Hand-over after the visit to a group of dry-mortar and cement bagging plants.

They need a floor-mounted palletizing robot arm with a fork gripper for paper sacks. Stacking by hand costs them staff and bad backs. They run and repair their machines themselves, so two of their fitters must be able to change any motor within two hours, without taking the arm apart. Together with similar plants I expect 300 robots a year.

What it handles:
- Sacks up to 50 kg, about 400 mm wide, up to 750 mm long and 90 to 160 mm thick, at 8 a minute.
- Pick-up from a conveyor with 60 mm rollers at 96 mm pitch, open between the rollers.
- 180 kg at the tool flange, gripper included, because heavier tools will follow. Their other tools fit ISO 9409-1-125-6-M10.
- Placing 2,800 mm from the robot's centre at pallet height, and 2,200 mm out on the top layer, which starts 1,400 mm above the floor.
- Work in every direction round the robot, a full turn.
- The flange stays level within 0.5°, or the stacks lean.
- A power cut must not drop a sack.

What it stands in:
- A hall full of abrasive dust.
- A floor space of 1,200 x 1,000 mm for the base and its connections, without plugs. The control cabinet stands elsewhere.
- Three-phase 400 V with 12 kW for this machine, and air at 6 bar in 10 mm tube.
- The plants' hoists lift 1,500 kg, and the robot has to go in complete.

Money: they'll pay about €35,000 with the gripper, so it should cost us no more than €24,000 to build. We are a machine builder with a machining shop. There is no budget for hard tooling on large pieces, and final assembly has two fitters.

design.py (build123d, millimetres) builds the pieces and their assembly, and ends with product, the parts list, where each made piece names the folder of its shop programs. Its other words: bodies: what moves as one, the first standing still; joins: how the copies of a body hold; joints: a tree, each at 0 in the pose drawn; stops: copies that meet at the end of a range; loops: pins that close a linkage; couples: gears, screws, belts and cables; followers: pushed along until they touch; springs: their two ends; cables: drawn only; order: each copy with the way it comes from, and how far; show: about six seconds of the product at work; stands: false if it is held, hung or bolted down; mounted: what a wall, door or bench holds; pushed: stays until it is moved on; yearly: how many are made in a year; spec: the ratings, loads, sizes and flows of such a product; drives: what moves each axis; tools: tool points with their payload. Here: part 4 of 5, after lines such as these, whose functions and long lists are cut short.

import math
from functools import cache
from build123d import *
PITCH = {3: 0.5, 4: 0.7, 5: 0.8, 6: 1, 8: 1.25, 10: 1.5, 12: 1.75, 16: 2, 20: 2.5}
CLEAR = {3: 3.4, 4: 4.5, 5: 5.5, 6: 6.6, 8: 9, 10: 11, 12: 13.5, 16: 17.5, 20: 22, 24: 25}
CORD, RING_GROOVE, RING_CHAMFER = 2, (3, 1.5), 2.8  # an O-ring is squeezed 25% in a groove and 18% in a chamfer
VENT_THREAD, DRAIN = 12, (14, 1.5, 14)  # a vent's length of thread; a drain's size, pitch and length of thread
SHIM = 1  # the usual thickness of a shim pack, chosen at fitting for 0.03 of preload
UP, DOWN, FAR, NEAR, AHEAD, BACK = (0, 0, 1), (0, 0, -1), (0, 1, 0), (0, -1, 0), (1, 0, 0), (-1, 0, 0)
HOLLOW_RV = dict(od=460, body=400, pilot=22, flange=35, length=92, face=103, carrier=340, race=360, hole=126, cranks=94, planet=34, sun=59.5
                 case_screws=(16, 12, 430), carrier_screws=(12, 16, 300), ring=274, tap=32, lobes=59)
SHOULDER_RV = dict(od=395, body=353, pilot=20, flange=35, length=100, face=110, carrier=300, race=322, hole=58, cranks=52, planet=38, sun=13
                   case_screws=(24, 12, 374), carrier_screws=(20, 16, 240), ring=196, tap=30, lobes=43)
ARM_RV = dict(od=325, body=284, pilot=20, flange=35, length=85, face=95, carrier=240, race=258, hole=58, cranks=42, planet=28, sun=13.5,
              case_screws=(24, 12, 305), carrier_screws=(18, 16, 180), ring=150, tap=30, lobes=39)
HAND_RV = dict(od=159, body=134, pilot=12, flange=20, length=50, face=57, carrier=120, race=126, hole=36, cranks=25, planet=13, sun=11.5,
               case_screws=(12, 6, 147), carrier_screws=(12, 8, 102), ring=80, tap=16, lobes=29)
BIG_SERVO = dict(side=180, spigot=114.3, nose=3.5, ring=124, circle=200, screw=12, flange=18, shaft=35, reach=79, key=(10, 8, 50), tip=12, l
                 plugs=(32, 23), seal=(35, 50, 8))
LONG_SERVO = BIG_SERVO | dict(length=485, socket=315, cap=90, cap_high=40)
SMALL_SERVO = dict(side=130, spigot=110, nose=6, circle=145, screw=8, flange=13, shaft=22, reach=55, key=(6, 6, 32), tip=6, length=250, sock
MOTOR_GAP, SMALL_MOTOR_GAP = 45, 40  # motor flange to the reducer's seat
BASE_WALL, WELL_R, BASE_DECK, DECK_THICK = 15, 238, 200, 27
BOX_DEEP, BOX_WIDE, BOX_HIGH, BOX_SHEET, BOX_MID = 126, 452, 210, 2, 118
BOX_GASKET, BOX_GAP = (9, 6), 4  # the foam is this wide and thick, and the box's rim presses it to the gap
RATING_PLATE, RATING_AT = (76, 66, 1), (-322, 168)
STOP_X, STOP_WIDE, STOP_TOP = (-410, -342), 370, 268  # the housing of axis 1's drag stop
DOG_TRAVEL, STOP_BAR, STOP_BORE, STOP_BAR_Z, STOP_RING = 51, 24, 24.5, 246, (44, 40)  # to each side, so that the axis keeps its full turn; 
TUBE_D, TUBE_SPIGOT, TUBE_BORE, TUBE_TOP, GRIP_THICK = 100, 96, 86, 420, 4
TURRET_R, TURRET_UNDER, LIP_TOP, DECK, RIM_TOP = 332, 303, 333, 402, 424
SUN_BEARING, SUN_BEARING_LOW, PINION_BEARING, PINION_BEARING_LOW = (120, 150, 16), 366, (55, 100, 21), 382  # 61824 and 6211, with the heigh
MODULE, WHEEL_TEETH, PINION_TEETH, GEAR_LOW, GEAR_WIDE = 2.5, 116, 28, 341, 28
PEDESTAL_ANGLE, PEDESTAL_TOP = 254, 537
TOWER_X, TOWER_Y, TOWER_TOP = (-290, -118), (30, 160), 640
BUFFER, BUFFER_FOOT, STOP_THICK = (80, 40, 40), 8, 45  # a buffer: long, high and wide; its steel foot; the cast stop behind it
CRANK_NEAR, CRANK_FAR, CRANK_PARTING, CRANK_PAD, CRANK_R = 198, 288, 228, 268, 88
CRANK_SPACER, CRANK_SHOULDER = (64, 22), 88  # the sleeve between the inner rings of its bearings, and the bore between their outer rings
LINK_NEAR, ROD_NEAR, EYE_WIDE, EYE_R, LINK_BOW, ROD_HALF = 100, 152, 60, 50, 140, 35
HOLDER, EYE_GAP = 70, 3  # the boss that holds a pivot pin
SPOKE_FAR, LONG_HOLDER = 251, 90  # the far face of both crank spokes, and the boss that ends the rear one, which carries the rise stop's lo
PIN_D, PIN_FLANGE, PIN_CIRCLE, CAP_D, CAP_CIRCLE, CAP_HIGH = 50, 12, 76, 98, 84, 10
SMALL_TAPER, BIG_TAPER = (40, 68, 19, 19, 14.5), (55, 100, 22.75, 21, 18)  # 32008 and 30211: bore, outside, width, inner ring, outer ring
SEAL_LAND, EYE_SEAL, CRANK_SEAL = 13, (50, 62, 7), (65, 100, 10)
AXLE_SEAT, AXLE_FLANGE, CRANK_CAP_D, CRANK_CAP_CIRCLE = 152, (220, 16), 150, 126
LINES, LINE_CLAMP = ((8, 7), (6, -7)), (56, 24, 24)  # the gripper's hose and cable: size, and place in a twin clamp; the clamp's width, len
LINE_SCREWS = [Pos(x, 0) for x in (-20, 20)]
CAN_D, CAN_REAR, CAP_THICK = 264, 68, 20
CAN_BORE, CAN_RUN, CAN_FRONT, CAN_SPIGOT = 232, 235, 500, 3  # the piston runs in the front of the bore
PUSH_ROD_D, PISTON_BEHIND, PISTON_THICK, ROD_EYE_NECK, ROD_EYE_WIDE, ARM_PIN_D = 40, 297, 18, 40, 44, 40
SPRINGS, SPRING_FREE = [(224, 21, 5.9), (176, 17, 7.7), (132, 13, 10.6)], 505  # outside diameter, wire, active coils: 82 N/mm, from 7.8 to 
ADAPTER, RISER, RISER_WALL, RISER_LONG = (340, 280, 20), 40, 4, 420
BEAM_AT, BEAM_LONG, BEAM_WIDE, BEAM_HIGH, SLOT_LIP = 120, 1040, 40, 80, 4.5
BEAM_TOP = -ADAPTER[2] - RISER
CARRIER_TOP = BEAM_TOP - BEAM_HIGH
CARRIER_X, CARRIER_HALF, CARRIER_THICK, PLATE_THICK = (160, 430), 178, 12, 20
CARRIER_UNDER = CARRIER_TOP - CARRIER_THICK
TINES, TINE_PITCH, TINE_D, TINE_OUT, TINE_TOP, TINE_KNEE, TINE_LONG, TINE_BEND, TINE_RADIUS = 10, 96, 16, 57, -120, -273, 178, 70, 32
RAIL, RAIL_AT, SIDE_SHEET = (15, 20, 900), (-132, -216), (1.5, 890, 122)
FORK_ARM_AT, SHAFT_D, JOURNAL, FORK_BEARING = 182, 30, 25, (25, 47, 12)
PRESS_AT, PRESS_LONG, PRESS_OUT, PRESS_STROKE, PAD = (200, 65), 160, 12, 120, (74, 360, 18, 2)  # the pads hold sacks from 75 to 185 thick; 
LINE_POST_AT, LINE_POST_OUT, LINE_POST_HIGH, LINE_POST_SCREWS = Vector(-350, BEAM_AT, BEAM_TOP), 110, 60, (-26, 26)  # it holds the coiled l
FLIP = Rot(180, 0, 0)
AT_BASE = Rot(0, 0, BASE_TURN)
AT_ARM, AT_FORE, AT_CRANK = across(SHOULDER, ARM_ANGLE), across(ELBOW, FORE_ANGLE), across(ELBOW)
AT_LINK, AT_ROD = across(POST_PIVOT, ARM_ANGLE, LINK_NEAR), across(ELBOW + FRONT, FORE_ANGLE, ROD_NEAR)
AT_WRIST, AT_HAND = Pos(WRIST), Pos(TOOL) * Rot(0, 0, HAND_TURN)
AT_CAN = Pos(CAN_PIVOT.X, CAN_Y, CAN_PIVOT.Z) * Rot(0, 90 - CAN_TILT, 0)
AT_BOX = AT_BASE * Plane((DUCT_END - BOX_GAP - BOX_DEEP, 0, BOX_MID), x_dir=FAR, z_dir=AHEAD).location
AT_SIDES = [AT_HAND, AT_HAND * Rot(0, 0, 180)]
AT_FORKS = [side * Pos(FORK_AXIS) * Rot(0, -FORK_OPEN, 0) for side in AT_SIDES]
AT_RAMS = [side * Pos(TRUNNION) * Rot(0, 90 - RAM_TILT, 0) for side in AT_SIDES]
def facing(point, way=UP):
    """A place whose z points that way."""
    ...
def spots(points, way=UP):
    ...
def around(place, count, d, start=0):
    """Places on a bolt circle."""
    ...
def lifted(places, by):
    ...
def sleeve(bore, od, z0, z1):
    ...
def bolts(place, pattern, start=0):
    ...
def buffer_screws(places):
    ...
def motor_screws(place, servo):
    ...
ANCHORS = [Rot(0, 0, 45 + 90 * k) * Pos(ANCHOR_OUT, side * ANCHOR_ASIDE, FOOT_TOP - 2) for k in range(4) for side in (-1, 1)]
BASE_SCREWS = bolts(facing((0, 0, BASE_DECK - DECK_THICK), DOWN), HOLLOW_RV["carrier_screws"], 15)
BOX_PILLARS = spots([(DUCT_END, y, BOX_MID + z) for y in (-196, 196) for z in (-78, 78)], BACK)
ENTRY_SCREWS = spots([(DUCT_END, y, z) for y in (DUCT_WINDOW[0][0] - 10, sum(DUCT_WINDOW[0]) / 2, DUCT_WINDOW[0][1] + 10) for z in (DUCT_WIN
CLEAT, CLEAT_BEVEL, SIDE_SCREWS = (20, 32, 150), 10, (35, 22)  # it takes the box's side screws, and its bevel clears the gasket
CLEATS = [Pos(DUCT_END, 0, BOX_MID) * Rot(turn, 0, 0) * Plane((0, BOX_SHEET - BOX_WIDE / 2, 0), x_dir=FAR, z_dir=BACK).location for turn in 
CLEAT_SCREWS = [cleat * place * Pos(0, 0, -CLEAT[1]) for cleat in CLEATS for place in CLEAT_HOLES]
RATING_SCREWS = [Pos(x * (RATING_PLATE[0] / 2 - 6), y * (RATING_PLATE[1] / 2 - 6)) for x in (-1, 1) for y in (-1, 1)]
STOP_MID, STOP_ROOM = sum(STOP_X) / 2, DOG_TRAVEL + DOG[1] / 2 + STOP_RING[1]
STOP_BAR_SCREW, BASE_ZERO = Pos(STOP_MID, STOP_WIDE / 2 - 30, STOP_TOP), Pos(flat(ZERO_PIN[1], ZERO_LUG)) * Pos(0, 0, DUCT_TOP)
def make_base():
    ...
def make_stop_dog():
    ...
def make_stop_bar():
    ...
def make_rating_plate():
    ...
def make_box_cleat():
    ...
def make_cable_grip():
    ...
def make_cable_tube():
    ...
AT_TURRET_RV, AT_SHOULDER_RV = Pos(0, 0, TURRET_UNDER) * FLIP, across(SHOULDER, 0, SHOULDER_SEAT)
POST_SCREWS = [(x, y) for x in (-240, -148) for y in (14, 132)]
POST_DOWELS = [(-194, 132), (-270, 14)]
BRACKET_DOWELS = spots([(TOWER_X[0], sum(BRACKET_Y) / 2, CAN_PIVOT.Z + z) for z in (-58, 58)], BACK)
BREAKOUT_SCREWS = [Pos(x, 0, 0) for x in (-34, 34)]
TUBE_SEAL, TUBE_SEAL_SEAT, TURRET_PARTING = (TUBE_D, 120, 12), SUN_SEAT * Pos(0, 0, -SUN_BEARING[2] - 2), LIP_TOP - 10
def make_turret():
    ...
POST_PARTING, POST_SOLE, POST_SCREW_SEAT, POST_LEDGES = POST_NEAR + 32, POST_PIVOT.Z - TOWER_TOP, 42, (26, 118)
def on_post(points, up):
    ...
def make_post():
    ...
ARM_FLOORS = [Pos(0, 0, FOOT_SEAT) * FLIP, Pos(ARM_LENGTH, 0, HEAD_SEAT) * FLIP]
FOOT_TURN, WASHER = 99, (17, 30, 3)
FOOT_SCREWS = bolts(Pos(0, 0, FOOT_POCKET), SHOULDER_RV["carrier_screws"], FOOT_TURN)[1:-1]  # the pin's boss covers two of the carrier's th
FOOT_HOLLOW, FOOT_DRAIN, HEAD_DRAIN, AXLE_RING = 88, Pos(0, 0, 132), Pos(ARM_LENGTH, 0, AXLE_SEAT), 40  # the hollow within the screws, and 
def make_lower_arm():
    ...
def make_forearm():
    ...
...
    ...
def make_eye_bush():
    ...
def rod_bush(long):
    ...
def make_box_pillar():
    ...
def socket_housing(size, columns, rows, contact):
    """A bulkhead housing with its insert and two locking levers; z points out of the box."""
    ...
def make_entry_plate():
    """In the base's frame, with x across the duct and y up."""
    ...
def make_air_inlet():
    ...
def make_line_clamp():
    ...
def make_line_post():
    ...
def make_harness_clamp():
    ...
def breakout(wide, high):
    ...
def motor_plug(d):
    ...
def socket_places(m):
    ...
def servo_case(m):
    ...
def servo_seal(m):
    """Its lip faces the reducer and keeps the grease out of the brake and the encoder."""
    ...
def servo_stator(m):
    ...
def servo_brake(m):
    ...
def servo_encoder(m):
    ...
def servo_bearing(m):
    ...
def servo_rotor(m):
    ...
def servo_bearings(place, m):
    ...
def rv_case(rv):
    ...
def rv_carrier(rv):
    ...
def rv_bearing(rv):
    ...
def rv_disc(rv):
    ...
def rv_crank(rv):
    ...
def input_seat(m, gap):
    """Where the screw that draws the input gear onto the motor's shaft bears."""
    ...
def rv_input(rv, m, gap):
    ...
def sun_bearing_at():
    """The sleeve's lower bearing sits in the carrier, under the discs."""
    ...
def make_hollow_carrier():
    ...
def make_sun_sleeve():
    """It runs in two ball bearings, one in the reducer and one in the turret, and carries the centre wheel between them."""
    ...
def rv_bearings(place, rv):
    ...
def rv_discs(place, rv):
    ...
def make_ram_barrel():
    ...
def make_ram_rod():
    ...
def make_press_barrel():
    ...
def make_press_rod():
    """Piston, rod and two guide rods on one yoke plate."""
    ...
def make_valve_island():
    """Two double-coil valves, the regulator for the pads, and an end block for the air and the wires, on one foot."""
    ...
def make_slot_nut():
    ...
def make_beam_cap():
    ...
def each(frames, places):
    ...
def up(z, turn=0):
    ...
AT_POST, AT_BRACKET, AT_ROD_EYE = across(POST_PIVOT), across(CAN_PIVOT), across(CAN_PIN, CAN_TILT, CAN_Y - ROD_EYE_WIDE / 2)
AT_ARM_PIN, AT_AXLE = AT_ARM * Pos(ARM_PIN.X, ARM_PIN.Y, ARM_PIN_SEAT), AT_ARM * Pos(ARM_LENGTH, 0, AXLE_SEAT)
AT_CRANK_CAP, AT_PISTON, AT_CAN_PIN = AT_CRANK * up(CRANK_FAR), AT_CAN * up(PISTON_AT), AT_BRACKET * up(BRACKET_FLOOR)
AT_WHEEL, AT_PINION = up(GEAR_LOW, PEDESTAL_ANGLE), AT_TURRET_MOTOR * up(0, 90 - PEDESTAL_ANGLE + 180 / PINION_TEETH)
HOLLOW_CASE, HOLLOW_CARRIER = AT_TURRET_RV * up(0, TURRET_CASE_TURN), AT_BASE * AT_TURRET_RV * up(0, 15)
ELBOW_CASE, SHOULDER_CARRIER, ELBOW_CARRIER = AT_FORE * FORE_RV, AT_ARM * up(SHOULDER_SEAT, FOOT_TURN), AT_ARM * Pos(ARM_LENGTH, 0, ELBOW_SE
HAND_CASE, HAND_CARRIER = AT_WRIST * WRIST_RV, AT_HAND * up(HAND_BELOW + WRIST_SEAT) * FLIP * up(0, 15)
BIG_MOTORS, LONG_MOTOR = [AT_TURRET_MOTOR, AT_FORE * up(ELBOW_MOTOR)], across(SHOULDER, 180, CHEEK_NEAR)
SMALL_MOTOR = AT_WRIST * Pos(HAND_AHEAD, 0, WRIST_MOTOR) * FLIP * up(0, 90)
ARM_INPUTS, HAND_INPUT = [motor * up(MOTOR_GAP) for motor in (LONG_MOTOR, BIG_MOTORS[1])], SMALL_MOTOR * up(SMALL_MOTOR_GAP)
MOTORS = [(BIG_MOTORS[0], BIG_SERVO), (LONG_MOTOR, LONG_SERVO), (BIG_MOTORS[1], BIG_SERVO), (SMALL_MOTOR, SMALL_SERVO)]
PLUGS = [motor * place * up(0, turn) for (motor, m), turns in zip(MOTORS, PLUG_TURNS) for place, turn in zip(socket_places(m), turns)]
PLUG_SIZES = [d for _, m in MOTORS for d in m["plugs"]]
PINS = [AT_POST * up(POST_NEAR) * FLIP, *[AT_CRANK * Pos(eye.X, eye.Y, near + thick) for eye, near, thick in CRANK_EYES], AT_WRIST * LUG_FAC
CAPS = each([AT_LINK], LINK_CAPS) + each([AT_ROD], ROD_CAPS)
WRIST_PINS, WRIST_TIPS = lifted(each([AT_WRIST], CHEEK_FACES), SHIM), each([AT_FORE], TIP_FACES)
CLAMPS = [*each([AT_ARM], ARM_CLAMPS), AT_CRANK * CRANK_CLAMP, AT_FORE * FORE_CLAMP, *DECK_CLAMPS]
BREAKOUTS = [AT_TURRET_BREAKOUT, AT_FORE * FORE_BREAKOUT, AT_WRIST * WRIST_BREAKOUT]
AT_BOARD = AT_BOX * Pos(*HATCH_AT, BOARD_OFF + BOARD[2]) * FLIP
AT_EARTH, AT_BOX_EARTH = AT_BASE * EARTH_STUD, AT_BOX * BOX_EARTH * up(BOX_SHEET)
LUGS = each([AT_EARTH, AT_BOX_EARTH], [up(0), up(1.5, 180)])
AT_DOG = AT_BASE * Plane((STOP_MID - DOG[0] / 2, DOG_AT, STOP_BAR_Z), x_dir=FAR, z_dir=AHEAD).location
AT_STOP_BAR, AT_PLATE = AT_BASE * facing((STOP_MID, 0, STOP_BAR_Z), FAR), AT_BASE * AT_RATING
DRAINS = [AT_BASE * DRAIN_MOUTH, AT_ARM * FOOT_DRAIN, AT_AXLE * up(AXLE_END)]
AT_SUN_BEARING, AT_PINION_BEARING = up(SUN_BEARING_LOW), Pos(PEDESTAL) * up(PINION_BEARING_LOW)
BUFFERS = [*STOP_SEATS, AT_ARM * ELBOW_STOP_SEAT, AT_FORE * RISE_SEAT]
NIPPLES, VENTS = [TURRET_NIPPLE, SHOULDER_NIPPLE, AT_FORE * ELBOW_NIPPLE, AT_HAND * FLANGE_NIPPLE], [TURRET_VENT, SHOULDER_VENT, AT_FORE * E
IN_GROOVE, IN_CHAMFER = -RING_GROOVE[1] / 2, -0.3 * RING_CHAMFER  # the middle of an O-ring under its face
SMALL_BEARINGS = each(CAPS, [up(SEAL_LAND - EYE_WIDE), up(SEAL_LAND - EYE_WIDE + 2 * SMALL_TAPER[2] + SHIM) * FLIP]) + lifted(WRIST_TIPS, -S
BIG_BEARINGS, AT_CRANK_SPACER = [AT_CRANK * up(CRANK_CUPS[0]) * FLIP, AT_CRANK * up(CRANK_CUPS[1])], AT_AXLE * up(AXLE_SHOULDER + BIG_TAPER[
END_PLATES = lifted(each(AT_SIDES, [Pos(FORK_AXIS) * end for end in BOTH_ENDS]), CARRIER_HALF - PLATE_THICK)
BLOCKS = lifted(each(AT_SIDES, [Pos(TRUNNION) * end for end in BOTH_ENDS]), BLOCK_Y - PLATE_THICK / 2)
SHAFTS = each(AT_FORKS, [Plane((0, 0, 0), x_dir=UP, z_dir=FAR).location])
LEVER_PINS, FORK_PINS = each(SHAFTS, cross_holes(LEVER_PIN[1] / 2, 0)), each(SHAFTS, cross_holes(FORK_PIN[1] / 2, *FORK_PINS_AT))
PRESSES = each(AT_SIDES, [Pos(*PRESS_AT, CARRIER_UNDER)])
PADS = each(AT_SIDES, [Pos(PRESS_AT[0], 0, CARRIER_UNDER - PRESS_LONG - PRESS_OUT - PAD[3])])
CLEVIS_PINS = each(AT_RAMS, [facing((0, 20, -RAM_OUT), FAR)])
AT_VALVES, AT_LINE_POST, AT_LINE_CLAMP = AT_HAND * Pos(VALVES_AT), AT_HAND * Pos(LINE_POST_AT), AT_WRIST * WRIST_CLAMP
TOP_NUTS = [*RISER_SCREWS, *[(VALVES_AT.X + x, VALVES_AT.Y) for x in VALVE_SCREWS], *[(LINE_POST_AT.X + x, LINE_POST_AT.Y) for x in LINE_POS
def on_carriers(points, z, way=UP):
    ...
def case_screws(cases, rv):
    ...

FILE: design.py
def flange_screws(motors):
    return [p for motor, m in motors for p in motor_screws(motor * up(-m["flange"]) * FLIP, m)]


def copies(places, shape):
    return [place * shape for place in places]


if __name__ == "__main__":
    assembly = Compound(children=[
        AT_BASE * make_base(),  # Base-1
        *copies(each([AT_BASE], ANCHORS), make_anchor_bolt()),  # Anchor bolt
        up(BASE_DECK + IN_GROOVE) * o_ring(HOLLOW_RV["ring"]),  # Base O-ring-1
        AT_BASE * up(BASE_DECK) * make_cable_tube(),  # Cable tube-1
        *copies([up(BASE_DECK - DECK_THICK + GRIP_THICK * k) for k in (3, 2, 1)], make_cable_grip()),  # Cable grip
        *copies(each([AT_BASE], BASE_SCREWS), screw(16, 55)),  # Base screw
        AT_STOP_BAR * make_stop_bar(),  # Stop bar-1
        AT_DOG * make_stop_dog(),  # Stop dog-1
        *copies(each([AT_STOP_BAR], [turn * up(STOP_ROOM - STOP_RING[1]) for turn in (Pos(), FLIP)]), make_stop_ring()),  # Stop ring
        AT_BASE * STOP_BAR_SCREW * up(STOP_BAR_Z + STOP_BAR / 2 + 10 - STOP_TOP) * make_set_screw(),  # Stop bar screw-1
        *copies(DRAINS, taper_plug(DRAIN[0], 10, 7)),  # Drain plug
        AT_PLATE * make_rating_plate(),  # Rating plate-1
        *copies(lifted(each([AT_PLATE], RATING_SCREWS), RATING_PLATE[2]), button_screw(3, 6)),  # Rating plate screw
        AT_BOX * Pos(0, -BOX_MID, BOX_DEEP + BOX_GAP) * make_entry_plate(),  # Cable entry plate-1
        *copies(lifted(each([AT_BASE], ENTRY_SCREWS), ENTRY_THICK), screw(6, 25)),  # Entry plate screw
        *copies(each([AT_BASE], CLEATS), make_box_cleat()),  # Box cleat
        *copies(lifted(each([AT_BASE], CLEAT_SCREWS), CLEAT[1]), screw(6, 40)),  # Cleat screw
        *copies(each([AT_BASE], BOX_PILLARS), make_box_pillar()),  # Box pillar
        AT_BOX * up(BOX_DEEP + BOX_GAP - BOX_GASKET[1]) * make_box_gasket(),  # Box gasket-1
        AT_BOX * make_connector_box(),  # Connector box-1
        *copies(each([AT_BOX], [Plane.XZ.offset(y).location for y in (-BOX_HIGH / 2, BOX_HIGH / 2 - BOX_SHEET)]), make_box_lid()),  # Box lid
        *copies(each([AT_BOX], BOX_SIDE_SCREWS), button_screw(6, 10)),  # Box side screw
        *copies(each([AT_BOX], [p * FLIP for p in BOX_SCREWS]), button_screw(6, 12)),  # Box screw
        *copies(lifted(each([AT_BOX], CLINCH_NUTS), BOX_SHEET), make_clinch_nut()),  # Clinch nut
        *copies(each([AT_BOX], BOARD_PILLARS), sleeve(3, STANDOFF_HOLE, 0, BOARD_OFF)),  # Standoff
        AT_BOARD * make_battery_board(),  # Battery board-1
        *copies(lifted(each([AT_BOX], BOARD_PILLARS), BOARD_OFF + BOARD[2]), button_screw(3, 8)),  # Board screw
        AT_BOX * Pos(*HATCH_AT, -HATCH_GASKET[0]) * make_hatch_gasket(),  # Hatch gasket-1
        AT_BOX * Pos(*HATCH_AT, -HATCH_GASKET[1] - BOX_SHEET) * make_hatch(),  # Hatch-1
        *copies(each([AT_BOX], [p * up(-HATCH_GASKET[1] - BOX_SHEET) * FLIP for p in HATCH_SCREWS]), button_screw(4, 10)),  # Hatch screw
        AT_BOX * SOCKETS[0] * FLIP * socket_housing(SOCKET_SIZES[0], 2, 6, 8),  # Power socket-1
        AT_BOX * SOCKETS[1] * FLIP * socket_housing(SOCKET_SIZES[1], 6, 12, 2.5),  # Socket housing-1
        *copies(each([AT_BOX], [p * up(-4) * FLIP for p in CLINCH_NUTS[2:]]), button_screw(4, 10)),  # Socket screw
        *copies(each([AT_BOX], [p * FLIP for p in AIR_INLETS]), make_air_inlet()),  # Air inlet
        *copies(lifted(each([AT_BOX], AIR_INLETS), BOX_SHEET), nut(16, 24, 8)),  # Air inlet nut
        *copies(LUGS, make_earth_lug()),  # Earth lug
        AT_EARTH * up(3) * screw(8, 16),  # Earth screw-1
        AT_BOX * BOX_EARTH * FLIP * button_screw(8, 16),  # Box earth screw-1
        AT_BOX_EARTH * up(3) * nut(8, 13, 6.8),  # Box earth nut-1

        Pos() * make_turret(),  # Turret-1
        TUBE_SEAL_SEAT * up(-TUBE_SEAL[2]) * lip_seal(TUBE_SEAL),  # Tube seal-1
        HOLLOW_CASE * rv_case(HOLLOW_RV),  # Turret reducer case-1
        HOLLOW_CARRIER * make_hollow_carrier(),  # Turret reducer carrier-1
        *copies(rv_bearings(HOLLOW_CARRIER, HOLLOW_RV), rv_bearing(HOLLOW_RV)),  # Turret reducer bearing
        *copies(rv_discs(HOLLOW_CARRIER, HOLLOW_RV), rv_disc(HOLLOW_RV)),  # Turret reducer disc
        *copies(around(HOLLOW_CARRIER, 3, 2 * HOLLOW_RV["cranks"]), rv_crank(HOLLOW_RV)),  # Turret reducer crankshaft
        AT_TURRET_RV * up(0, -PEDESTAL_ANGLE) * make_sun_sleeve(),  # Turret reducer sun-1
        HOLLOW_CARRIER * up(sun_bearing_at()) * sleeve(SUN_BEARING[0] + 0.06, SUN_BEARING[1], 0, SUN_BEARING[2]),  # Turret reducer sun bearing-1
        AT_SUN_BEARING * ball_rings(SUN_BEARING)[0],  # Wheel bearing inner ring-1
        AT_SUN_BEARING * ball_rings(SUN_BEARING)[1],  # Wheel bearing outer ring-1
        *copies(case_screws([HOLLOW_CASE], HOLLOW_RV), screw(12, 55)),  # Turret case screw
        HOLLOW_CASE * up(IN_CHAMFER) * o_ring(HOLLOW_RV["body"]),  # Turret case O-ring-1
        AT_WHEEL * make_centre_wheel(),  # Centre wheel-1
        *copies(bolts(AT_WHEEL * up(WHEEL_WEB), WHEEL_SCREWS), screw(8, 25)),  # Wheel screw
        AT_PINION * make_pinion(),  # Pinion-1
        AT_PINION * up(PINION_SCREW_SEAT) * screw(12, 40),  # Pinion screw-1
        AT_PINION_BEARING * ball_rings(PINION_BEARING)[0],  # Pinion bearing inner ring-1
        AT_PINION_BEARING * ball_rings(PINION_BEARING)[1],  # Pinion bearing outer ring-1
        AT_POST * make_post(),  # Post-1
        *copies(each([AT_POST], on_post(POST_SCREWS, POST_SCREW_SEAT)), screw(12, 60)),  # Post screw
        *copies([Pos(x, y, TOWER_TOP - 16) for x, y in POST_DOWELS], dowel(10, 30)),  # Post dowel
        *copies(BUFFERS, make_buffer()),  # Buffer
        *copies(lifted(buffer_screws(BUFFERS), BUFFER_FOOT), screw(8, 25)),  # Buffer screw
        *copies(NIPPLES, make_grease_nipple()),  # Grease nipple
        *copies(VENTS, taper_plug(8, 8, 4)),  # Vent plug

        *copies(BIG_MOTORS, servo_case(BIG_SERVO)),  # Servo case
        *copies(BIG_MOTORS, servo_stator(BIG_SERVO)),  # Servo stator
        *copies([AT_PINION, BIG_MOTORS[1]], servo_rotor(BIG_SERVO)),  # Servo rotor
        *copies(BIG_MOTORS, servo_brake(BIG_SERVO)),  # Servo brake
        *copies(BIG_MOTORS, servo_encoder(BIG_SERVO)),  # Servo encoder
        *copies(each(BIG_MOTORS, servo_bearings(Pos(), BIG_SERVO)), servo_bearing(BIG_SERVO)),  # Servo bearing
        *copies(BIG_MOTORS, servo_seal(BIG_SERVO)),  # Servo seal
        LONG_MOTOR * servo_case(LONG_SERVO),  # Shoulder servo case-1
        LONG_MOTOR * servo_stator(LONG_SERVO),  # Shoulder servo stator-1
        LONG_MOTOR * servo_rotor(LONG_SERVO),  # Shoulder servo rotor-1
        LONG_MOTOR * servo_brake(LONG_SERVO),  # Shoulder servo brake-1
        LONG_MOTOR * servo_encoder(LONG_SERVO),  # Shoulder servo encoder-1
        *copies(servo_bearings(LONG_MOTOR, LONG_SERVO), servo_bearing(LONG_SERVO)),  # Shoulder servo bearing
        LONG_MOTOR * servo_seal(LONG_SERVO),  # Shoulder servo seal-1
        SMALL_MOTOR * servo_case(SMALL_SERVO),  # Wrist servo case-1
        SMALL_MOTOR * servo_stator(SMALL_SERVO),  # Wrist servo stator-1
        SMALL_MOTOR * servo_rotor(SMALL_SERVO),  # Wrist servo rotor-1
        SMALL_MOTOR * servo_brake(SMALL_SERVO),  # Wrist servo brake-1
        SMALL_MOTOR * servo_encoder(SMALL_SERVO),  # Wrist servo encoder-1
        *copies(servo_bearings(SMALL_MOTOR, SMALL_SERVO), servo_bearing(SMALL_SERVO)),  # Wrist servo bearing
        SMALL_MOTOR * servo_seal(SMALL_SERVO),  # Wrist servo seal-1
        *copies(flange_screws(MOTORS[:3]), screw(12, 40)),  # Motor screw
        *copies(flange_screws(MOTORS[3:]), screw(8, 30)),  # Wrist motor screw
        *copies([motor * up(-IN_GROOVE) for motor, _ in MOTORS[:3]], o_ring(BIG_SERVO["ring"])),  # Motor O-ring
        SMALL_MOTOR * up(-IN_CHAMFER) * o_ring(SMALL_SERVO["spigot"]),  # Wrist motor O-ring-1
        *copies([p for p, d in zip(PLUGS, PLUG_SIZES) if d == 32], motor_plug(32)),  # Power plug
        *copies([p for p, d in zip(PLUGS, PLUG_SIZES) if d == 23], motor_plug(23)),  # Motor plug

        AT_SHOULDER_RV * rv_case(SHOULDER_RV),  # Shoulder reducer case-1
        SHOULDER_CARRIER * rv_carrier(SHOULDER_RV),  # Shoulder reducer carrier-1
        *copies(rv_bearings(SHOULDER_CARRIER, SHOULDER_RV), rv_bearing(SHOULDER_RV)),  # Shoulder reducer bearing
        *copies(rv_discs(SHOULDER_CARRIER, SHOULDER_RV), rv_disc(SHOULDER_RV)),  # Shoulder reducer disc
        *copies(around(SHOULDER_CARRIER, 3, 2 * SHOULDER_RV["cranks"]), rv_crank(SHOULDER_RV)),  # Shoulder reducer crankshaft
        ARM_INPUTS[0] * rv_input(SHOULDER_RV, LONG_SERVO, MOTOR_GAP),  # Shoulder reducer sun-1
        ELBOW_CASE * rv_case(ARM_RV),  # Arm reducer case-1
        ELBOW_CARRIER * rv_carrier(ARM_RV),  # Arm reducer carrier-1
        *copies(rv_bearings(ELBOW_CARRIER, ARM_RV), rv_bearing(ARM_RV)),  # Arm reducer bearing
        *copies(rv_discs(ELBOW_CARRIER, ARM_RV), rv_disc(ARM_RV)),  # Arm reducer disc
        *copies(around(ELBOW_CARRIER, 3, 2 * ARM_RV["cranks"]), rv_crank(ARM_RV)),  # Arm reducer crankshaft
        ARM_INPUTS[1] * rv_input(ARM_RV, BIG_SERVO, MOTOR_GAP),  # Arm reducer sun-1
        *copies(lifted(ARM_INPUTS, input_seat(BIG_SERVO, MOTOR_GAP)), screw(12, 35)),  # Sun screw
        *copies(case_screws([AT_SHOULDER_RV], SHOULDER_RV) + case_screws([ELBOW_CASE], ARM_RV), screw(12, 60)),  # Arm case screw
        AT_SHOULDER_RV * up(IN_CHAMFER) * o_ring(SHOULDER_RV["body"]),  # Shoulder case O-ring-1
        ELBOW_CASE * up(IN_CHAMFER) * o_ring(ARM_RV["body"]),  # Arm case O-ring-1
        AT_ARM * ARM_FLOORS[0] * up(IN_GROOVE) * o_ring(SHOULDER_RV["ring"]),  # Shoulder carrier O-ring-1
        AT_ARM * ARM_FLOORS[1] * up(IN_GROOVE) * o_ring(ARM_RV["ring"]),  # Arm carrier O-ring-1
        AT_AXLE * up(IN_GROOVE) * o_ring(AXLE_RING),  # Axle O-ring-1
        AT_ARM * make_lower_arm(),  # Lower arm-1
        *copies(each([AT_ARM], FOOT_SCREWS), sleeve(*WASHER[:2], 0, WASHER[2])),  # Foot washer
        *copies(lifted(each([AT_ARM], FOOT_SCREWS), WASHER[2]), screw(16, 70)),  # Foot screw
        AT_FORE * make_forearm(),  # Forearm-1
        AT_AXLE * make_crank_axle(),  # Crank axle-1
        *copies(each([AT_AXLE], AXLE_SCREWS), screw(16, 60)),  # Head screw

        AT_CRANK * make_crank(),  # Crank-1
        *copies(BIG_BEARINGS, taper_cup(BIG_TAPER)),  # Crank bearing cup
        *copies(BIG_BEARINGS, taper_cone(BIG_TAPER)),  # Crank bearing cone
        AT_CRANK * up(CRANK_NEAR + 1) * lip_seal(CRANK_SEAL),  # Crank seal-1
        AT_CRANK_SPACER * sleeve(55.1, CRANK_SPACER[0], 0, CRANK_SPACER[1]),  # Crank spacer-1
        AT_CRANK_SPACER * up(CRANK_SPACER[1]) * sleeve(55.1, 68, 0, SHIM),  # Crank shim-1
        BIG_BEARINGS[1] * up(BIG_TAPER[2]) * shaft_nut(55, 75, 11),  # Crank nut-1
        AT_CRANK_CAP * make_crank_cap(),  # Crank cap-1
        *copies(each([AT_CRANK_CAP], cap_screws(CRANK_CAP_CIRCLE, 6)), screw(6, 16)),  # Crank cap screw
        AT_LINK * make_rear_link(),  # Rear link-1
        AT_ROD * make_upper_rod(),  # Upper rod-1
        *copies([PINS[0], *PINS[2:]], make_pivot_pin()),  # Pivot pin
        PINS[1] * make_long_pivot_pin(),  # Long pivot pin-1
        *copies(WRIST_PINS, make_wrist_pin()),  # Wrist pin
        *copies(lifted(WRIST_PINS, -SHIM), make_wrist_shim()),  # Wrist shim
        *copies(each(PINS + WRIST_PINS, PIN_SCREWS), screw(8, 20)),  # Pin screw
        *copies(SMALL_BEARINGS, taper_cup(SMALL_TAPER)),  # Pivot bearing cup
        *copies(SMALL_BEARINGS, taper_cone(SMALL_TAPER)),  # Pivot bearing cone
        *copies(lifted(CAPS, 1 - EYE_WIDE), lip_seal(EYE_SEAL)),  # Pivot seal
        *copies(each(WRIST_TIPS, [up(-2) * FLIP]), lip_seal((PIN_D, SMALL_TAPER[1], 8))),  # Wrist seal
        *copies(lifted(SMALL_BEARINGS[:8:2], SMALL_TAPER[2]), sleeve(40.1, 49.9, 0, SHIM)),  # Pivot shim
        *copies(lifted(CAPS, SEAL_LAND - EYE_WIDE + 2 * SMALL_TAPER[2] + SHIM), shaft_nut(40, 58, 9)),  # Pivot nut

        *copies(CAPS, make_pivot_cap()),  # Pivot cap
        *copies(each(CAPS, cap_screws(CAP_CIRCLE, 4)), screw(6, 16)),  # Cap screw

        AT_WRIST * make_wrist(),  # Wrist-1
        HAND_CASE * rv_case(HAND_RV),  # Wrist reducer case-1
        HAND_CARRIER * rv_carrier(HAND_RV),  # Wrist reducer carrier-1
        *copies(rv_bearings(HAND_CARRIER, HAND_RV), rv_bearing(HAND_RV)),  # Wrist reducer bearing
        *copies(rv_discs(HAND_CARRIER, HAND_RV), rv_disc(HAND_RV)),  # Wrist reducer disc
        *copies(around(HAND_CARRIER, 3, 2 * HAND_RV["cranks"]), rv_crank(HAND_RV)),  # Wrist reducer crankshaft
        HAND_INPUT * rv_input(HAND_RV, SMALL_SERVO, SMALL_MOTOR_GAP),  # Wrist reducer sun-1
        HAND_INPUT * up(input_seat(SMALL_SERVO, SMALL_MOTOR_GAP)) * screw(6, 20),  # Wrist sun screw-1
        *copies(case_screws([HAND_CASE], HAND_RV), screw(6, 30)),  # Wrist case screw
        HAND_CASE * up(IN_CHAMFER) * o_ring(HAND_RV["body"]),  # Wrist case O-ring-1
        AT_HAND * up(FLANGE_THICK + IN_GROOVE) * o_ring(HAND_RV["ring"]),  # Flange O-ring-1
        AT_HAND * make_tool_flange(),  # Tool flange-1
        *copies(each([AT_HAND], FLANGE_SCREWS), screw(8, 35)),  # Flange screw

        AT_BRACKET * make_bracket(),  # Balancer bracket-1
        *copies(each([AT_BRACKET], BRACKET_SEATS), screw(16, 45)),  # Bracket screw
        *copies(lifted(BRACKET_DOWELS, -16), dowel(10, 30)),  # Bracket dowel
        AT_CAN_PIN * make_can_pin(),  # Can pin-1
        *copies(each([AT_BRACKET], KEEPER_SCREWS), screw(8, 50)),  # Keeper screw
        AT_CAN_PIN * up(CAN_PIN_LONG) * sleeve(CLEAR[12], 76, 0, 6),  # Can pin washer-1
        AT_CAN_PIN * up(CAN_PIN_LONG + 6) * screw(12, 25),  # Can pin screw-1
        AT_CAN * make_rear_cap(),  # Rear cap-1
        *copies(each([AT_CAN], CAN_EYE_FACES), make_eye_bush()),  # Eye bush
        AT_CAN * make_can(),  # Can-1
        AT_CAN * up(CAN_FRONT) * make_front_cap(),  # Front cap-1
        *copies(each([AT_CAN], REAR_CAP_SCREWS), screw(8, 30)),  # Rear cap screw
        *copies(bolts(AT_CAN * up(CAN_FRONT + CAP_THICK), CAN_SCREWS), screw(8, 35)),  # Front cap screw
        AT_CAN * up(CAN_FRONT + CAP_THICK + CAP_NOSE[2] - GUIDE_LONG) * rod_bush(GUIDE_LONG),  # Guide bush-1
        *copies(each([AT_CAN * up(CAN_FRONT)], JACKS), screw(12, 16)),  # Blanking screw
        AT_CAN * up(CAN_REAR) * make_spring(SPRINGS[0]),  # Outer spring-1
        AT_CAN * up(CAN_REAR) * make_spring(SPRINGS[1]),  # Middle spring-1
        AT_CAN * up(CAN_REAR) * make_spring(SPRINGS[2]),  # Inner spring-1
        AT_PISTON * make_piston(),  # Piston-1
        AT_PISTON * up(-PISTON_THICK / 2, 90) * make_guide_ring(),  # Guide ring-1
        AT_PISTON * up(-PISTON_THICK - PISTON_BOSS) * FLIP * screw(12, 50),  # Piston screw-1
        AT_PISTON * make_push_rod(),  # Push rod-1
        AT_PISTON * up(ROD_LONG + 13) * sleeve(0, 12, -35, 0),  # Rod stud-1
        AT_ROD_EYE * make_rod_eye(),  # Rod eye-1
        AT_ROD_EYE * rod_bush(ROD_EYE_WIDE),  # Rod eye bush-1
        AT_ARM_PIN * make_arm_pin(),  # Arm pin-1
        AT_ARM_PIN * up(ARM_PIN_END) * sleeve(11, 54, 0, 4),  # Arm pin washer-1
        AT_ARM_PIN * up(ARM_PIN_END + 4) * screw(10, 20),  # Arm pin screw-1

        *copies(CLAMPS, make_harness_clamp()),  # Harness clamp
        BREAKOUTS[0] * breakout(70, 170),  # Turret breakout-1
        *copies(BREAKOUTS[1:], breakout(44, 54)),  # Arm breakout
        *copies(lifted(each(CLAMPS + BREAKOUTS, BREAKOUT_SCREWS), 10), screw(6, 20)),  # Harness screw
        AT_LINE_CLAMP * make_line_clamp(),  # Line clamp-1
        *copies(lifted(each([AT_LINE_CLAMP], LINE_SCREWS), LINE_CLAMP[2] - 6), screw(6, 30)),  # Line clamp screw

        AT_HAND * make_adapter_plate(),  # Adapter plate-1
        AT_HAND * make_centring_ring(),  # Centring ring-1
        AT_HAND * TOOL_DOWEL * up(-11) * dowel(10, 24),  # Tool dowel-1
        *copies(lifted(each([AT_HAND], TOOL_HOLES), ADAPTER[2]), screw(10, 35)),  # Adapter screw
        *copies(each(AT_SIDES, [Pos(0, BEAM_AT, BEAM_TOP + RISER / 2)]), make_riser()),  # Riser
        *copies([AT_HAND * Pos(x, y, -RISER_SINK) for x, y in RISER_SCREWS], screw(8, 70)),  # Riser screw
        *copies(each(AT_SIDES, [Pos(0, BEAM_AT, BEAM_TOP - BEAM_HIGH / 2)]), make_beam()),  # Beam
        *copies(on_carriers([(BEAM_LONG / 2, y) for y in (-BEAM_AT, BEAM_AT)], BEAM_TOP - BEAM_HIGH / 2, AHEAD), make_beam_cap()),  # Beam cap
        *copies([AT_HAND * Pos(x, y, BEAM_TOP - SLOT_LIP) for x, y in TOP_NUTS] + on_carriers(CARRIER_SCREWS, CARRIER_TOP + SLOT_LIP, DOWN), make_slot_nut()),  # Slot nut
        AT_VALVES * make_valve_island(),  # Valve island-1
        *copies([AT_VALVES * Pos(x, 0, 8) for x in VALVE_SCREWS], screw(8, 20)),  # Valve screw
        AT_LINE_POST * make_line_post(),  # Line post-1
        *copies([AT_LINE_POST * Pos(x, 0, 8) for x in LINE_POST_SCREWS], screw(8, 20)),  # Line post screw
        *copies(lifted(AT_SIDES, CARRIER_UNDER), make_carrier_plate()),  # Carrier plate
        *copies(on_carriers(CARRIER_SCREWS, CARRIER_UNDER, DOWN), screw(8, 25)),  # Carrier screw
        *copies(END_PLATES, make_end_plate()),  # End plate
        *copies(on_carriers(END_PLATE_SCREWS, CARRIER_TOP), screw(8, 30)),  # End plate screw
        *copies(lifted(END_PLATES, PLATE_THICK - FORK_BEARING[2]), sleeve(32.2, FORK_BEARING[1], 0, FORK_BEARING[2])),  # Fork bearing outer ring
        *copies(lifted(END_PLATES, PLATE_THICK - FORK_BEARING[2]), sleeve(FORK_BEARING[0], 32, 0, FORK_BEARING[2])),  # Fork bearing inner ring
        *copies(lifted(END_PLATES, PLATE_THICK), sleeve(JOURNAL + 0.1, 32, 0, FORK_ARM_AT - CARRIER_HALF)),  # Fork spacer
        *copies(BLOCKS, make_trunnion_block()),  # Trunnion block
        *copies(BLOCKS, sleeve(TRUNNION_D, TRUNNION_BUSH + 0.04, 0, PLATE_THICK)),  # Trunnion bush
        *copies(on_carriers(BLOCK_SCREWS, CARRIER_UNDER, DOWN), screw(6, 25)),  # Block screw
        *copies(AT_RAMS, make_ram_barrel()),  # Fork cylinder barrel
        *copies(AT_RAMS, make_ram_rod()),  # Fork cylinder rod
        *copies(CLEVIS_PINS, make_clevis_bolt()),  # Clevis pin
        *copies(each(CLEVIS_PINS, [up(-40) * FLIP]), nut(10, 16, 8.4, 3)),  # Clevis nut
        *copies(SHAFTS, make_fork_shaft()),  # Fork shaft
        *copies(lifted(SHAFTS, -PLATE_THICK / 2), make_lever()),  # Lever
        *copies(LEVER_PINS, spring_pin(*LEVER_PIN)),  # Lever pin
        *copies(each(SHAFTS, [up(-FORK_ARM_AT - PLATE_THICK), up(FORK_ARM_AT)]), make_fork_arm()),  # Fork arm
        *copies(FORK_PINS, spring_pin(*FORK_PIN)),  # Fork pin
        *copies(each(AT_FORKS, [Pos(RAIL_IN + RAIL[0] / 2, 0, z) for z in RAIL_AT]), make_rail()),  # Rail
        *copies(each(AT_FORKS, [Pos(TINE_OUT, y, TINE_TOP) for y in TINE_AT]), make_tine()),  # Tine
        *copies(each(AT_FORKS, [facing((TINE_OUT - TINE_D / 2 - SIDE_SHEET[0], 0, TINE_TOP - 3 - SIDE_SHEET[2] / 2), AHEAD)]), make_side_sheet()),  # Side sheet
        *copies(each(AT_FORKS, spots([(ARM_IN + ARM_WIDE, way * (FORK_ARM_AT + PLATE_THICK / 2), z) for way in (-1, 1) for z in RAIL_AT], AHEAD)), screw(8, 40)),  # Rail screw
        *copies(PRESSES, make_press_barrel()),  # Press cylinder barrel
        *copies(PRESSES, make_press_rod()),  # Press cylinder rod
        *copies(each(PRESSES, [Pos(x, y, CARRIER_THICK) for x, y in PRESS_HOLES]), screw(6, 25)),  # Press screw
        *copies(PADS, make_press_pad()),  # Press pad
        *copies(each(PADS, [Pos(x, PRESS_AT[1] + y) * FLIP for x, y in PAD_HOLES]), button_screw(6, 10)),  # Pad screw
    ])


# ---- The product's lists
ORANGE, STEEL, BLACK = "#f7941e paint", "ground steel", "black paint"


def xyz(v):
    return [round(c, 9) for c in Vector(v)]


def way(place):
    return xyz(place.z_axis.direction)


def lot(name, count=1, *groups):
    """The copies of a piece that comes in groups of this many; the first group, if none is named."""
    return [f"{name}-{g * count + k + 1}" for g in groups or [0] for k in range(count)]


def ones(*names, n=1):
    return [f"{name}-{n}" for name in names]


def made(name, material, finish, **more):
    return {name: {"folder": name.lower().replace(" ", "_"), "material": material, "finish": finish, **more}}


def unit(name, material, finish, grams, threads=()):
    return {"bought": name, "material": material, "finish": finish, "grams": grams, **({"threads": list(threads)} if threads else {})}


def thread(place, d, long, male=False, pitch=None):
    return {"male": male, "d": d, "pitch": pitch or PITCH[d], "from": xyz(place.position), "to": xyz((place * up(-long)).position)}


def servo_pieces(name, title, m, grams):
    case, stator, rotor, brake, encoder, bearing, seal = grams
    return {f"{name} case": unit(title, "aluminium", BLACK, case, [thread(p, d, 10, True, 1) for p, d in zip(socket_places(m), m["plugs"])]),
            f"{name} stator": unit(title, "electrical steel and copper", "copper", stator),
            f"{name} rotor": unit(title, "steel", STEEL, rotor, [thread(up(m["reach"]), m["tip"], 2 * m["tip"])]),
            f"{name} brake": unit(title, "steel", "zinc steel", brake),
            f"{name} encoder": unit(title, "aluminium", "green plastic", encoder),
            f"{name} bearing": unit(title, "bearing steel 100Cr6", STEEL, bearing),
            f"{name} seal": unit(title, "rubber NBR", "black rubber", seal)}


def reducer_pieces(name, title, rv, grams, sun_threads=()):
    case, carrier, bearing, plate, crank, sun = grams
    taps = [thread(p, rv["carrier_screws"][1], rv["tap"]) for p in bolts(up(rv["face"]), rv["carrier_screws"])]
    return {f"{name} case": unit(title, "ductile iron", "blackened steel", case), f"{name} carrier": unit(title, "ductile iron", STEEL, carrier, taps),
            f"{name} bearing": unit(title, "bearing steel 100Cr6", STEEL, bearing), f"{name} disc": unit(title, "bearing steel 100Cr6", STEEL, plate),
            f"{name} crankshaft": unit(title, "hardened steel", STEEL, crank), f"{name} sun": unit(title, "hardened steel", STEEL, sun, sun_threads)}


def servo_fixed(name, g=0):
    return ones(*(f"{name} {part}" for part in ("case", "stator", "brake", "encoder", "seal")), n=g + 1) + lot(f"{name} bearing", 2, g)


def servo(name, g=0):
    return servo_fixed(name, g) + lot(f"{name} rotor", 1, g)


def reducer_core(name, g=0):
    return lot(f"{name} carrier", 1, g) + lot(f"{name} bearing", 2, g) + lot(f"{name} disc", 2, g) + lot(f"{name} crankshaft", 3, g)


def reducer(name, g=0):
    """Without its sun gear."""
    return reducer_core(name, g) + lot(f"{name} case", 1, g)


PIN_COPIES = ["Pivot pin-1", "Long pivot pin-1", "Pivot pin-2", "Pivot pin-3"]


def pivot_pin(k):
    return [PIN_COPIES[k]] + ones("Pivot shim", "Pivot nut", n=k + 1) + lot("Pin screw", 4, k) + lot("Pivot bearing cone", 2, k)


def pivot_eye(k):
    return ones("Pivot seal", "Pivot cap", n=k + 1) + lot("Cap screw", 4, k) + lot("Pivot bearing cup", 2, k)


def comb(s):
    return lot("Rail", 2, s) + lot("Tine", TINES, s) + lot("Side sheet", 1, s)


SCREWS = {"ISO4762 M6x16": ["Cap", "Crank cap"], "ISO4762 M6x20": ["Harness", "Wrist sun"], "ISO4762 M6x25": ["Block", "Press", "Entry plate"], "ISO4762 M6x30": ["Wrist case", "Line clamp"], "ISO4762 M6x40": ["Cleat"],
          "ISO4762 M8x16": ["Earth"], "ISO4762 M8x20": ["Pin", "Valve", "Line post"], "ISO4762 M8x25": ["Wheel", "Carrier", "Buffer"], "ISO4762 M8x50": ["Keeper"],
          "ISO4762 M8x30": ["Wrist motor", "Rear cap", "End plate"], "ISO4762 M8x35": ["Flange", "Front cap"], "ISO4762 M8x40": ["Rail"], "ISO4762 M8x70": ["Riser"],
          "ISO4762 M10x20": ["Arm pin"], "ISO4762 M10x35": ["Adapter"], "ISO4762 M12x16": ["Blanking"], "ISO4762 M12x25": ["Can pin"],
          "ISO4762 M12x35": ["Sun"], "ISO4762 M12x40": ["Motor", "Pinion"], "ISO4762 M12x50": ["Piston"],
          "ISO4762 M12x55": ["Turret case"], "ISO4762 M12x60": ["Arm case", "Post"], "ISO4762 M16x45": ["Bracket"], "ISO4762 M16x55": ["Base"],
          "ISO4762 M16x60": ["Head"], "ISO4762 M16x70": ["Foot"], "ISO4026 M8x10": ["Stop bar"], "ISO7380 M3x6": ["Rating plate"], "ISO7380 M3x8": ["Board"], "ISO7380 M4x10": ["Hatch", "Socket"],
          "ISO7380 M6x10": ["Box side", "Pad"], "ISO7380 M6x12": ["Box"], "ISO7380 M8x16": ["Box earth"]}
O_RINGS = {"Base": HOLLOW_RV["ring"], "Turret case": HOLLOW_RV["body"], "Arm case": ARM_RV["body"], "Arm carrier": ARM_RV["ring"], "Wrist case": HAND_RV["body"], "Flange": HAND_RV["ring"],
           "Shoulder case": SHOULDER_RV["body"], "Shoulder carrier": SHOULDER_RV["ring"], "Axle": AXLE_RING, "Motor": BIG_SERVO["ring"], "Wrist motor": SMALL_SERVO["spigot"]}  # all of NBR
STANDARD = {"Foot washer": "ISO7089 M16", "Post dowel": "ISO2338 10x30", "Bracket dowel": "ISO2338 10x30", "Tool dowel": "ISO2338 10x24", "Clinch nut": "CLINCH M4", "Standoff": "STANDOFF M3x25",
            "Air inlet nut": "ISO4035 M16x1.5", "Box earth nut": "ISO4032 M8", "Clevis nut": "ISO7040 M10", "Rod stud": "ROD M12x35"}
IRON, ALLOY, PLATE, STAINLESS = "ductile iron", "aluminium A356", "aluminium 6061-T6", "stainless steel 304"
COILS = ["Outer spring", "Middle spring", "Inner spring"]
SMALL_TAPER_NAME, BIG_TAPER_NAME = "taper roller bearing 32008, 40 x 68 x 19", "taper roller bearing 30211, 55 x 100 x 22.75"
RAM_NAME = "air cylinder 63 x 160 with adjustable end cushions for 4.9 J, a meter-out throttle with silencer on each port, front trunnion, rod clevis and two reed switches"
PRESS_NAME = "guided air cylinder 50 x 120 with yoke plate and two reed switches"
SUN_BEARING_NAME, PINION_BEARING_NAME = "ball bearing 61824, 120 x 150 x 16", "ball bearing 6211, 55 x 100 x 21"
FORK_BEARING_NAME = "ball bearing 6005-2RS, 25 x 47 x 12, sealed and greased for life"
HOLLOW_NAME = "hollow cycloidal reducer, 3130 N m, 35:1"
PIECES = {
    **{k: v for name in ("Base", "Turret", "Post", "Crank", "Rear link", "Upper rod", "Balancer bracket", "Rear cap") for k, v in made(name, IRON, ORANGE).items()},
    **{k: v for name in ("Lower arm", "Forearm", "Wrist") for k, v in made(name, ALLOY, ORANGE).items()},
    **{k: v for name in ("Adapter plate", "Carrier plate", "End plate", "Trunnion block", "Fork arm") for k, v in made(name, PLATE, "aluminium").items()},
    **{k: v for name in ("Rail", "Tine", "Side sheet", "Press pad") for k, v in made(name, STAINLESS, "stainless steel").items()},
    **{k: v for name in ("Connector box", "Box lid", "Can", "Front cap", "Pivot cap", "Crank cap") for k, v in made(name, "mild steel S235", ORANGE).items()},
    **{k: v for name in ("Cable tube", "Piston", "Rod eye", "Tool flange", "Centring ring", "Lever", "Fork shaft") for k, v in made(name, "steel C45", "blackened steel").items()},
    **made("Riser", "aluminium 6063-T6", "aluminium"), **made("Beam", "aluminium 6063-T6", "aluminium"),
    **made("Hatch", "mild steel S235", BLACK), **made("Battery board", "FR4", "green"), **made("Cable grip", "rubber NBR", "black rubber"),
    **made("Box gasket", "foam", "black rubber"), **made("Hatch gasket", "rubber NBR", "black rubber"), **made("Box cleat", "aluminium 6063-T6", "aluminium"),
    **made("Rating plate", STAINLESS, "stainless steel"), **made("Wrist shim", STAINLESS, "stainless steel"), **made("Stop dog", "steel C45", ORANGE), **made("Stop bar", "alloy steel 42CrMo4", "blackened steel"),
    **{k: v for name, holder in (("Pivot pin", HOLDER), ("Long pivot pin", LONG_HOLDER)) for k, v in made(name, "alloy steel 42CrMo4", ORANGE, threads=[
        thread(up(pin_outline(PIN_SEAT, holder=holder)[0][1] + PIN_THREAD[2]), PIN_THREAD[0], PIN_THREAD[2], True, PIN_THREAD[1])]).items()},
    **made("Wrist pin", "alloy steel 42CrMo4", ORANGE), **made("Can pin", "alloy steel 42CrMo4", STEEL), **made("Arm pin", "alloy steel 42CrMo4", STEEL),
    **made("Crank axle", "alloy steel 42CrMo4", "blackened steel", threads=[thread(up(AXLE_END), AXLE_THREAD[0], AXLE_THREAD[2], True, AXLE_THREAD[1])]),
    **made("Push rod", "steel C45", "chrome"), **made("Centre wheel", "alloy steel 42CrMo4", "steel"), **made("Pinion", "case-hardening steel 16MnCr5", "steel"),
    **{k: v for name in COILS for k, v in made(name, "spring steel", BLACK).items()},
    **{f"{use} O-ring": {"bought": f"ORING {bore}x{CORD}"} for use, bore in O_RINGS.items()},
    **{f"{use} screw": {"bought": size} for size, uses in SCREWS.items() for use in uses}, **{name: {"bought": size} for name, size in STANDARD.items()},
    **servo_pieces("Servo", "AC servo motor 400 V 5.5 kW, 35 N m, 180 flange, with shaft seal, 24 V brake, absolute encoder and thermal protector", BIG_SERVO, (7600, 11500, 8200, 3900, 200, 280, 12)),
    **servo_pieces("Shoulder servo", "AC servo motor 400 V 7.5 kW, 48 N m, 180 flange, with shaft seal, 24 V brake, absolute encoder and thermal protector", LONG_SERVO, (9400, 14800, 10300, 4600, 200, 280, 12)),
    **servo_pieces("Wrist servo", "AC servo motor 400 V 1.8 kW, 11.5 N m, 130 flange, with shaft seal, 24 V brake, absolute encoder and thermal protector", SMALL_SERVO, (2500, 3700, 2200, 1300, 150, 110, 6)),
    **reducer_pieces("Turret reducer", HOLLOW_NAME, HOLLOW_RV, (24500, 25000, 2200, 9800, 880, 3900),
                     [thread(p, 8, 13) for p in bolts(up(TURRET_UNDER - GEAR_LOW) * FLIP, WHEEL_SCREWS)]),
    "Turret reducer sun bearing": unit(HOLLOW_NAME, "bearing steel 100Cr6", STEEL, 510),
    "Wheel bearing inner ring": unit(SUN_BEARING_NAME, "bearing steel 100Cr6", STEEL, 200), "Wheel bearing outer ring": unit(SUN_BEARING_NAME, "bearing steel 100Cr6", STEEL, 310),
    "Pinion bearing inner ring": unit(PINION_BEARING_NAME, "bearing steel 100Cr6", STEEL, 200), "Pinion bearing outer ring": unit(PINION_BEARING_NAME, "bearing steel 100Cr6", STEEL, 410),
    "Fork bearing inner ring": unit(FORK_BEARING_NAME, "bearing steel 100Cr6", STEEL, 25), "Fork bearing outer ring": unit(FORK_BEARING_NAME, "bearing steel 100Cr6", STEEL, 55),
    **reducer_pieces("Shoulder reducer", "cycloidal reducer, 7000 N m, 183:1, tilting moment 15 kN m", SHOULDER_RV, (22500, 32000, 2300, 11500, 1200, 850)),
    **reducer_pieces("Arm reducer", "cycloidal reducer, 4900 N m, 159:1", ARM_RV, (14000, 17000, 1340, 6600, 550, 750)),
    **reducer_pieces("Wrist reducer", "cycloidal reducer, 410 N m, 61:1", HAND_RV, (2000, 2100, 200, 850, 75, 260)),
    "Pivot bearing cup": unit(SMALL_TAPER_NAME, "bearing steel 100Cr6", STEEL, 89), "Pivot bearing cone": unit(SMALL_TAPER_NAME, "bearing steel 100Cr6", STEEL, 181),
    "Crank bearing cup": unit(BIG_TAPER_NAME, "bearing steel 100Cr6", STEEL, 230), "Crank bearing cone": unit(BIG_TAPER_NAME, "bearing steel 100Cr6", STEEL, 470),
    "Pivot nut": unit("self-locking shaft nut KM8, M40 x 1.5", "steel", "steel", 85, [thread(up(9), 40, 9, False, 1.5)]),
    "Crank nut": unit("self-locking shaft nut KM11, M55 x 2", "steel", "steel", 160, [thread(up(11), 55, 11, False, 2)]),
    "Tube seal": unit("shaft seal 100 x 120 x 12, NBR", "rubber NBR", "black rubber", 60), "Crank seal": unit("shaft seal 65 x 100 x 10, NBR", "rubber NBR", "black rubber", 60),
    "Pivot seal": unit("shaft seal 50 x 62 x 7, NBR", "rubber NBR", "black rubber", 12), "Wrist seal": unit("shaft seal 50 x 68 x 8, NBR", "rubber NBR", "black rubber", 20),
    "Eye bush": unit("flanged bronze bush 60 E8 x 68 x 50, with graphite plugs", "bronze", "bronze", 420),
    "Guide bush": unit("bronze bush 40 E8 x 46 x 30, with graphite plugs", "bronze", "bronze", 102), "Rod eye bush": unit("bronze bush 40 E8 x 46 x 44, with graphite plugs", "bronze", "bronze", 150),
    "Trunnion bush": unit("sintered bronze bush 16 x 20 x 20", "bronze", "bronze", 16),
    "Can pin washer": unit("shaft end washer 13.5 x 76 x 6", "steel", ORANGE, 205),
    "Arm pin washer": unit("shaft end washer 11 x 54 x 4", "steel", "zinc steel", 70), "Anchor bolt": unit("floor anchor M24 with hexagon head", "steel", "blackened steel", 290),
    "Guide ring": unit("piston guide strip 9.7 x 1.5, bronze-filled PTFE", "PTFE", "brown plastic", 33) | {"flexible": True},
    "Pivot shim": unit("shim ring 40 x 50 x 1, steel, DIN 988", "steel", "steel", 5.5), "Crank shim": unit("shim ring 55 x 68 x 1, steel, DIN 988", "steel", "steel", 10),
    "Fork spacer": unit("support ring 25 x 32 x 4", "steel", "steel", 10), "Crank spacer": unit("ground bearing spacer 55 x 64 x 22", "steel", "steel", 143),
    "Lever pin": unit("slotted spring pin ISO 8752 10 x 60, heavy duty, 70.16 kN", "spring steel", "oiled spring steel", 22),
    "Fork pin": unit("slotted spring pin ISO 8752 8 x 50, heavy duty, 42.76 kN", "spring steel", "oiled spring steel", 11),
    "Vent plug": unit("taper screw plug DIN906 M8x1, steel, hexagon socket 4", "mild steel S235", "blackened steel", 2.5, [thread(Pos(), 8, 8, True, 1)]),
    "Drain plug": unit("taper screw plug DIN906 M14x1.5, steel, hexagon socket 7", "mild steel S235", "blackened steel", 10, [thread(Pos(), DRAIN[0], 10, True, DRAIN[1])]),
    "Grease nipple": unit("grease nipple DIN 71412 A, M6", "steel", "zinc steel", 4, [thread(Pos(), 6, 5, True)]),
    "Buffer": unit("polyurethane block buffer 80 x 40 x 40 on a steel foot, 90 Shore A", "polyurethane on steel", "#8a3c14 plastic", 300),
    "Stop ring": unit("polyurethane spring 44 x 24 x 40, 90 Shore A", "TPU", "#8a3c14 plastic", 52),
    "Box pillar": unit("hexagon standoff M6 x 128, male and female", "steel", "zinc steel", 85, [thread(Pos(), 6, 10, True), thread(up(PILLAR_LONG), 6, 14)]),
    "Power socket": unit("heavy-duty bulkhead connector, size 24 B, 12 contacts of 1000 V 70 A and earth, with gasket and two levers", "aluminium", "grey paint", 480),
    "Socket housing": unit("heavy-duty bulkhead connector, size 16 B, 72 contacts of 250 V 10 A and earth, with gasket and two levers", "aluminium", "grey paint", 280),
    "Cable entry plate": unit("split cable entry plate with gasket and six clamping grommets, IP65", "PA6", "black plastic", 520),
    "Air inlet": unit("push-in bulkhead fitting for 10 mm tube, M16 x 1.5", "brass", "nickel", 40, [thread(Pos(), 16, 20, True, 1.5)]),
    "Earth lug": unit("crimp lug for the earth wire, 10 mm2, 8.4 hole", "copper", "tin", 6),
    "Power plug": unit("keyed angled servo plug M32, 630 V 60 A", "zinc", "nickel", 290, [thread(Pos(), 32, 10, False, 1)]),
    "Motor plug": unit("keyed angled servo plug M23, 630 V 30 A or 17 poles", "zinc", "nickel", 140, [thread(Pos(), 23, 10, False, 1)]),
    "Harness clamp": unit("dress pack clamp for 36 mm harness", "PA6", "black plastic", 110),
    "Turret breakout": unit("moulded harness breakout, six ways", "PA6", "black plastic", 700), "Arm breakout": unit("moulded harness breakout, four ways", "PA6", "black plastic", 170),
    "Line clamp": unit("twin line clamp for 8 and 6 mm", "PA6", "black plastic", 30), "Line post": unit("twin line clamp for 8 and 6 mm on a 60 mm stand with a 110 mm outrigger, for profile 40", PLATE, "aluminium", 340),
    "Beam cap": unit("end cap for profile 40 x 80", "PA6", "grey plastic", 14),
    "Slot nut": unit("slot nut M8 for 8 mm slots", "steel", "zinc steel", 11, [thread(up(1.2), 8, 7.6)]),
    "Valve island": unit("valve island, two bistable 5/2 valves 24 V 1.5 W, with inlet check valve, regulator and sensor box", "aluminium", "dark grey paint", 750),
    "Fork cylinder barrel": unit(RAM_NAME, "aluminium", "aluminium", 1600), "Fork cylinder rod": unit(RAM_NAME, "steel", "chrome", 1000),
    "Clevis pin": unit("cylinder clevis bolt 12 x 40 with M10 end", "steel", "blackened steel", 58, [thread(up(-40), 10, 16, True)]),
    "Press cylinder barrel": unit(PRESS_NAME, "aluminium", "aluminium", 780, [thread(Pos(x, y), 6, 14) for x, y in PRESS_HOLES]),
    "Press cylinder rod": unit(PRESS_NAME, "steel", "chrome", 620, [thread(Pos(x, y, -PRESS_LONG - PRESS_OUT) * FLIP, 6, 9.5) for x, y in PAD_HOLES]),
}

SIDES, CASE_SCREWS, CARRIER_BOLTS = list(enumerate(("near", "far"))), ARM_RV["case_screws"][0], ARM_RV["carrier_screws"][0]
BODIES = {
    "base": ["Base-1"],
    "stop dog": ["Stop dog-1"],
    "turret": ones("Turret", "Tube seal", "Turret reducer case", "Turret case O-ring", "Shoulder reducer case", "Shoulder case O-ring", "Post", "Balancer bracket", "Can pin", "Can pin washer", "Can pin screw", "Turret breakout",
                   "Wheel bearing outer ring", "Pinion bearing outer ring")
    + lot("Turret case screw", 16) + lot("Arm case screw", CASE_SCREWS) + lot("Post screw", 4) + lot("Post dowel", 2) + lot("Buffer", 2) + lot("Buffer screw", 4) + lot("Grease nipple", 2) + lot("Vent plug", 2) + ["Vent plug-5"]
    + servo_fixed("Servo") + servo_fixed("Shoulder servo") + lot("Motor O-ring", 2) + lot("Motor screw", 8) + lot("Power plug", 2) + lot("Motor plug", 2) + lot("Bracket screw", 4) + lot("Keeper screw", 2)
    + lot("Bracket dowel", 2) + lot("Harness clamp", 2, 2) + lot("Harness screw", 2, 4, 5, 6) + pivot_pin(0),
    "centre wheel": ones("Centre wheel", "Turret reducer sun", "Wheel bearing inner ring") + lot("Wheel screw", 6),
    "turret rotor": ones("Servo rotor", "Pinion", "Pinion screw", "Pinion bearing inner ring"),
    "shoulder rotor": ones("Shoulder servo rotor", "Shoulder reducer sun", "Sun screw"),
    "lower arm": ones("Lower arm", "Crank axle", "Crank spacer", "Crank shim", "Crank nut", "Arm pin", "Arm pin washer", "Arm pin screw", "Shoulder carrier O-ring", "Arm carrier O-ring", "Axle O-ring")
    + reducer_core("Shoulder reducer") + reducer_core("Arm reducer") + lot("Foot washer", len(FOOT_SCREWS)) + lot("Foot screw", len(FOOT_SCREWS)) + lot("Head screw", CARRIER_BOLTS)
    + ["Buffer-3", "Drain plug-2", "Drain plug-3"] + lot("Buffer screw", 2, 2) + lot("Crank bearing cone", 2) + lot("Harness clamp", 2) + lot("Harness screw", 4),
    "forearm": ["Forearm-1", "Arm reducer case-1", "Arm case O-ring-1", "Harness clamp-4", "Arm breakout-1", "Buffer-4"] + lot("Buffer screw", 2, 3) + ones("Grease nipple", "Vent plug", "Motor O-ring", "Power plug", "Motor plug", n=3)
    + lot("Arm case screw", CASE_SCREWS, 1) + servo_fixed("Servo", 1) + lot("Motor screw", 4, 2) + lot("Pivot bearing cup", 2, 4) + lot("Wrist seal", 2) + lot("Harness screw", 2, 3, 7),
    "elbow rotor": ["Servo rotor-2", "Arm reducer sun-1", "Sun screw-2"],
    "crank": ones("Crank", "Crank seal", "Crank cap") + ["Harness clamp-3"] + lot("Crank bearing cup", 2) + lot("Crank cap screw", 6) + pivot_pin(1) + pivot_pin(2) + lot("Harness screw", 2, 2),
    "rear link": ["Rear link-1"] + pivot_eye(0) + pivot_eye(1),
    "upper rod": ["Upper rod-1"] + pivot_eye(2) + pivot_eye(3),

    "wrist": ["Wrist-1", "Wrist reducer case-1", "Wrist case O-ring-1", "Wrist motor O-ring-1", "Vent plug-4", "Arm breakout-2", "Motor plug-4", "Motor plug-5"] + lot("Wrist pin", 2) + lot("Wrist shim", 2) + lot("Pin screw", 4, 4, 5)
    + lot("Pivot bearing cone", 2, 4) + pivot_pin(3) + lot("Wrist case screw", 12) + servo_fixed("Wrist servo") + lot("Wrist motor screw", 4) + lot("Harness screw", 2, 8) + ["Line clamp-1"] + lot("Line clamp screw", 2),
    "wrist rotor": ones("Wrist servo rotor", "Wrist reducer sun", "Wrist sun screw"),
    "can": ones("Can", "Rear cap", "Front cap", "Guide bush", *COILS) + lot("Eye bush", 2) + lot("Rear cap screw", 6) + lot("Front cap screw", 6) + lot("Blanking screw", 2),
    "push rod": ones("Push rod", "Piston", "Guide ring", "Piston screw", "Rod stud", "Rod eye", "Rod eye bush"),
    "hand": ones("Tool flange", "Flange O-ring", "Adapter plate", "Centring ring", "Tool dowel", "Valve island", "Line post") + ["Grease nipple-4"] + reducer_core("Wrist reducer") + [copy for name, count in (
        ("Flange screw", 12), ("Adapter screw", 6), ("Riser", 2), ("Riser screw", 4), ("Beam", 2), ("Beam cap", 4), ("Slot nut", 16), ("Valve screw", 2), ("Line post screw", 2), ("Carrier plate", 2), ("Carrier screw", 8),
        ("End plate", 4), ("End plate screw", 8), ("Fork bearing outer ring", 4), ("Trunnion block", 4), ("Trunnion bush", 4), ("Block screw", 8), ("Press cylinder barrel", 2), ("Press screw", 8)) for copy in lot(name, count)],
}
